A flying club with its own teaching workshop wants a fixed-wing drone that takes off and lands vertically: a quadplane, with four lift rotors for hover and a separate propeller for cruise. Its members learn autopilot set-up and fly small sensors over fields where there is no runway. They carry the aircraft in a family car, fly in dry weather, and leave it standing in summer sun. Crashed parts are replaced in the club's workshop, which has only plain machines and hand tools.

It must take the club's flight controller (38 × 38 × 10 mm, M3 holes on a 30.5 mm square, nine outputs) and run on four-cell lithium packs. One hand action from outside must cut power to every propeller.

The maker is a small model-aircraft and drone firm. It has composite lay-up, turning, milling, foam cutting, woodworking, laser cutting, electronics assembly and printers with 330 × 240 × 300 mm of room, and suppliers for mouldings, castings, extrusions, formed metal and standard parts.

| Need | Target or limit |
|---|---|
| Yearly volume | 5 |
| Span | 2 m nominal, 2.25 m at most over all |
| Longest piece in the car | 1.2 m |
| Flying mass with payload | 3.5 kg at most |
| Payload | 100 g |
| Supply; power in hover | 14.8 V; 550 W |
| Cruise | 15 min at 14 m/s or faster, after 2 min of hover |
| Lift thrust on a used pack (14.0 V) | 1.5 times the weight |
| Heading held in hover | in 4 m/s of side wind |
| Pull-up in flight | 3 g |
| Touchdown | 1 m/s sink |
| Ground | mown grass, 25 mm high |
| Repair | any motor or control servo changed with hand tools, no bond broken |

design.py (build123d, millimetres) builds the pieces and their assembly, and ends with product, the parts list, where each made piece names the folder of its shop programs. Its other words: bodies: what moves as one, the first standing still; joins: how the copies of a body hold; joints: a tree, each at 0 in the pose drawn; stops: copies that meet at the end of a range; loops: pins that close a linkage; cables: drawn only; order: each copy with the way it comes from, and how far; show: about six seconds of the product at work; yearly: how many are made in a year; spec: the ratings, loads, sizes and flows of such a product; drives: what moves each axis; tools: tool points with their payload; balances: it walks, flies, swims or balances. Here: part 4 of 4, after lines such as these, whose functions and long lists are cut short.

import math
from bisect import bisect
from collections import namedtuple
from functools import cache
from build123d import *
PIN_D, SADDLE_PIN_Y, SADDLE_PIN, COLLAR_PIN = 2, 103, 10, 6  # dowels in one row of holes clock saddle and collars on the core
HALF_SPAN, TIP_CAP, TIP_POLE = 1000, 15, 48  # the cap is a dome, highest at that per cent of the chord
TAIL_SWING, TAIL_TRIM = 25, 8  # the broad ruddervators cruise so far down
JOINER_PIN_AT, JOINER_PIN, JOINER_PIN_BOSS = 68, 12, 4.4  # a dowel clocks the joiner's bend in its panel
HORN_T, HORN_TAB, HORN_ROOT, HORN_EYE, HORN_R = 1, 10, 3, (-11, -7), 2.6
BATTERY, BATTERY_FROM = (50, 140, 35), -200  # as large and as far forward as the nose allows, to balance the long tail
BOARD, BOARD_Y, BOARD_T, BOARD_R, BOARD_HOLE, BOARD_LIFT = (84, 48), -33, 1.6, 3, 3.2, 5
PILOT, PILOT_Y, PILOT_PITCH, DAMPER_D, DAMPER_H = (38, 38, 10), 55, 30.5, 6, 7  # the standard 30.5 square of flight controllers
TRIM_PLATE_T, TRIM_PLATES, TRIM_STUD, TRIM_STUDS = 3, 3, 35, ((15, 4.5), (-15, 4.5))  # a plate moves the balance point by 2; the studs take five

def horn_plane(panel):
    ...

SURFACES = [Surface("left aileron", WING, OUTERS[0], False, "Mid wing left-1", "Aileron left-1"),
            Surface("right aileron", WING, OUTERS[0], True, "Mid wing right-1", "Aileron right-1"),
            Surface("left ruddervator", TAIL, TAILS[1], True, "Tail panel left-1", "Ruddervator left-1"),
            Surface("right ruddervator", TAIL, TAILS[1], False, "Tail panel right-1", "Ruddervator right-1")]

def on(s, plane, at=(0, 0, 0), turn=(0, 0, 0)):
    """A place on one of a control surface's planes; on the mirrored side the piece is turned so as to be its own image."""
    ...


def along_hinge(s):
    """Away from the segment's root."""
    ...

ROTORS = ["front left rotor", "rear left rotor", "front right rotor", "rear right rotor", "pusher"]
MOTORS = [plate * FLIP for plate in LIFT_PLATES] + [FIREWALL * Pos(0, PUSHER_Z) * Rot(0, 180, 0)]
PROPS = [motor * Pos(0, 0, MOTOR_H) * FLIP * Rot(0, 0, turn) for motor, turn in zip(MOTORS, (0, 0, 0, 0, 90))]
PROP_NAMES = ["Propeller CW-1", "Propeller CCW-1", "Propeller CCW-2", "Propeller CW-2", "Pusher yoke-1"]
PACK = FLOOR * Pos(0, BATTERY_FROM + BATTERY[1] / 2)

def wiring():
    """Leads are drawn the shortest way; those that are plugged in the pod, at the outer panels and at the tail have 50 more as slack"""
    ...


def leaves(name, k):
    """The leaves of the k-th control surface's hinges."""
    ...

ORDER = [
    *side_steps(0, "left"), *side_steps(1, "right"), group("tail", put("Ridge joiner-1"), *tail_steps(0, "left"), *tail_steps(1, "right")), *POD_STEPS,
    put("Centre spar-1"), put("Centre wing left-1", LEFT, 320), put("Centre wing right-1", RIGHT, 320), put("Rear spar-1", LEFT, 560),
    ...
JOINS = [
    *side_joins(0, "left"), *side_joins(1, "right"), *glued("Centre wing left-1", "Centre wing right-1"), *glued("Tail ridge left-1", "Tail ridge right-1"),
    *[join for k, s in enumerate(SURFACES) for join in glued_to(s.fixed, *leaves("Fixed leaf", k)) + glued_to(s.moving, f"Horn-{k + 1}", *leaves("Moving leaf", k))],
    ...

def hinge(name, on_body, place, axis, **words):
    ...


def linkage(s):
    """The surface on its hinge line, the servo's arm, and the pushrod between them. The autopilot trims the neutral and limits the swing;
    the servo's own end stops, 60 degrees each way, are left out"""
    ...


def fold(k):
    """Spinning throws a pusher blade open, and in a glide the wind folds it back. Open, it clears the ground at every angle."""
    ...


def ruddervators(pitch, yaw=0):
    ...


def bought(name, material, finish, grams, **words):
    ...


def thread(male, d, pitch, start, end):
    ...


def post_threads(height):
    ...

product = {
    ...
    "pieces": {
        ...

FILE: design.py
        "XT30 plug": bought("XT30 plug, 30 A", "nylon and brass", "yellow plastic", 1),
        "Motor plug": bought("MR30 three-pole plug, 30 A", "nylon and brass", "yellow plastic", 1.3),
        "Motor socket": bought("MR30 three-pole socket, 30 A", "nylon and brass", "yellow plastic", 1.3),
        "Servo socket": bought("three-pin socket of a servo extension lead, 2.54 pitch", "nylon and brass", "black plastic", 0.5),
        "Servo plug": bought("keyed three-pin servo plug, 2.54 pitch, 3 A", "nylon and brass", "black plastic", 0.3),
        "Board post": bought("male-female hexagon standoff M3 x 5 + 6", "aluminium", "aluminium", 0.4, threads=post_threads(BOARD_LIFT)),
        "Damper": bought("anti-vibration standoff M3 x 7 + 6", "rubber and steel", "black rubber", 0.8, threads=post_threads(DAMPER_H)),
        "Magnet": {"bought": "MAGNET 6x3"},
        "Tail dowel": {"bought": "ISO2338 3x8"},
        "Insert M3": {"bought": "INSERT M3x4"},
        "Insert M4": {"bought": "INSERT M4x6"},
        "Saddle pin": {"bought": f"ISO2338 {PIN_D}x{SADDLE_PIN}", "finish": "stainless steel"},
        "Collar pin": {"bought": f"ISO2338 {PIN_D}x{COLLAR_PIN}", "finish": "stainless steel"},
        "Joiner pin": {"bought": f"ISO2338 {PIN_D}x{JOINER_PIN}", "finish": "stainless steel"},
        "Wing bolt": bought("flanged button head socket screw ISO 7380-2, M4 x 10", "steel", "blackened steel", 1.7, threads=[thread(True, 4, 0.7, (0, 0, 0), (0, 0, -10))]),
        "Panel screw": {"bought": "ISO7380 M3x8"},
        "Tail screw": {"bought": "ISO7380 M3x8"},
        "Trim screw": {"bought": f"ISO7380 M3x{TRIM_STUD}", "finish": "stainless steel"},  # A2, like its nut, for the compass's sake
        "Trim nut": {"bought": "ISO10511 M3", "finish": "stainless steel"},
        "Collar screw": {"bought": "ISO7380 M3x8"},
        "Motor screw": {"bought": "ISO7380 M3x6"},
        "Board screw": {"bought": "ISO7380 M3x5"},
        "Firewall screw": {"bought": "ISO7380 M3x6"},
        "Post nut": {"bought": "ISO4032 M3"},
        "Propeller nut": {"bought": "ISO7040 M6"},
        "Arm screw": {"bought": "ISO7045 M2x4"},
        "Servo screw": {"bought": "TAPPING 2.2x6.5"},
        "Cover screw": {"bought": "TAPPING 2.2x6.5"},
    },
    "bodies": {
        "frame": ["Centre spar-1"],
        **{name: [f"Motor bell-{k + 1}", PROP_NAMES[k], f"Propeller nut-{k + 1}"] for k, name in enumerate(ROTORS)},
        **{f"pusher blade {n}": [f"Pusher blade-{n}"] for n in (1, 2)},
        **{s.name: [s.moving, f"Horn-{k + 1}", *leaves("Moving leaf", k)] for k, s in enumerate(SURFACES)},
        **{f"{s.name} servo": [f"{piece}-{k + 1}" for piece in ("Servo output", "Servo arm", "Arm screw")] for k, s in enumerate(SURFACES)},
        **{f"{s.name} rod": [f"Pushrod-{k + 1}"] for k, s in enumerate(SURFACES)},
    },
    "joins": JOINS,
    "joints": [*[hinge(name, "frame", motor, Plane(prop).z_dir) for name, motor, prop in zip(ROTORS, MOTORS, PROPS)],
               *[joint for s in SURFACES for joint in linkage(s)], fold(0), fold(1)],
    "stops": [{"joint": f"pusher blade {n}", "at": angle, "between": [f"Pusher blade-{n}", "Pusher yoke-1"]} for n in (1, 2) for angle in (0, 90)],
    "loops": [{"between": [f"{s.name} rod", s.name], "at": list(on(s, horn_plane, (0, *HORN_EYE)).position), "axis": list(along_hinge(s))} for s in SURFACES],
    "drives": [*[{"joint": name, "by": [f"Motor stator-{k + 1}", f"Motor bell-{k + 1}"], "rated": 0.15, "peak": 0.22, "speed": 56000} for k, name in enumerate(ROTORS)],
               *[{"joint": s.name, "by": [f"Servo case-{k + 1}", f"Servo output-{k + 1}"], "rated": 0.12, "peak": 0.35, "speed": 330} for k, s in enumerate(SURFACES)]],
    "tools": [{"on": "Battery tray-1", "at": list((PACK * Pos(0, 0, BATTERY[2])).position), "payload_kg": 0.1}],
    "balances": True,
    # Rail        source                                   volts  amps                  feeds
    # battery     4S pack (165 A), XT90, 10 AWG            14.8   37 in hover, 120 peak the power board's shunt, the arming socket, a fuse for each regulator
    # drives      the arming plug, XT90 under the board    14.8   118 peak, for seconds five 40 A speed controllers, each on an XT30 and 2 x 18 AWG
    # avionics    a 3 A step-down regulator, 2 A fuse      5      1                     autopilot; from it GNSS and compass, airspeed sensor, receiver, radio
    # servos      a 5 A step-down regulator, 4 A fuse      5      4 peak                the autopilot's servo header, by two 3 A plugs on 2 x 22 AWG each;
    #                                                                                   from it four 1 A servos on 3 x 26 AWG
    # The lift rotors take 104 A at most; in transition the autopilot holds the pack to 120 A by throttling the pusher.
    # Each motor (26 A peak, no encoder, braked by its shorted windings) has one controller in the pod, an MR30 plug and 3 x 18 AWG:
    # the lift motors' run through the centre wing and the booms to a second MR30 in the motor's window, the pusher's through the firewall's
    # grommet. Each controller has a signal lead from the autopilot. The aileron leads end in sockets in the saddles; the ruddervator leads
    # run down the booms to sockets on the cores, which lie bare when the tail is off. Each servo has its own potentiometer.
    # A flight pack has no cut-off, which would drop the aircraft: the board sends voltage and current to the autopilot in its supply lead,
    # the autopilot lands on a low battery, and the pack is charged outside on a balancing charger. Pulling the arming plug cuts all five motors;
    # hatch and side covers have no interlock, so the plug goes in last, on the field, and comes out first.
    "cables": wiring(),
    "order": ORDER,
    "show": [
        {"move": dict(zip(ROTORS, (-1800, 1800, 1800, -1800))), "seconds": 1.5, "steady": True},  # lift-off and hover
        {"move": {**dict(zip(ROTORS, (-3240, 3240, 3240, -3240, 1440))), **ruddervators(-TAIL_TRIM)}, "seconds": 1.2, "steady": True},  # transition
        {"move": {"pusher": 2520, "left aileron": 20, "right aileron": -20}, "seconds": 0.8, "steady": True},  # on the wing: roll
        {"move": {"pusher": 3600, "left aileron": -20, "right aileron": 20, **ruddervators(-TAIL_TRIM - TAIL_SWING)}, "seconds": 0.9, "steady": True},  # pitch
        {"move": {"pusher": 4680, "left aileron": 0, "right aileron": 0, **ruddervators(-TAIL_TRIM, TAIL_SWING)}, "seconds": 0.9, "steady": True},  # yaw
        {"move": {**dict(zip(ROTORS, (-4320, 4320, 4320, -4320, 5040))), **ruddervators(0)}, "seconds": 1, "steady": True},  # back to hover
        {"move": dict(zip(ROTORS, (-5040, 5040, 5040, -5040))), "seconds": 0.6, "steady": True},  # landing
    ],
    "spec": {"grams": 2500, "size": [2 * (HALF_SPAN + TIP_CAP), None, None], "volts": 14.8, "watts": 550},
}
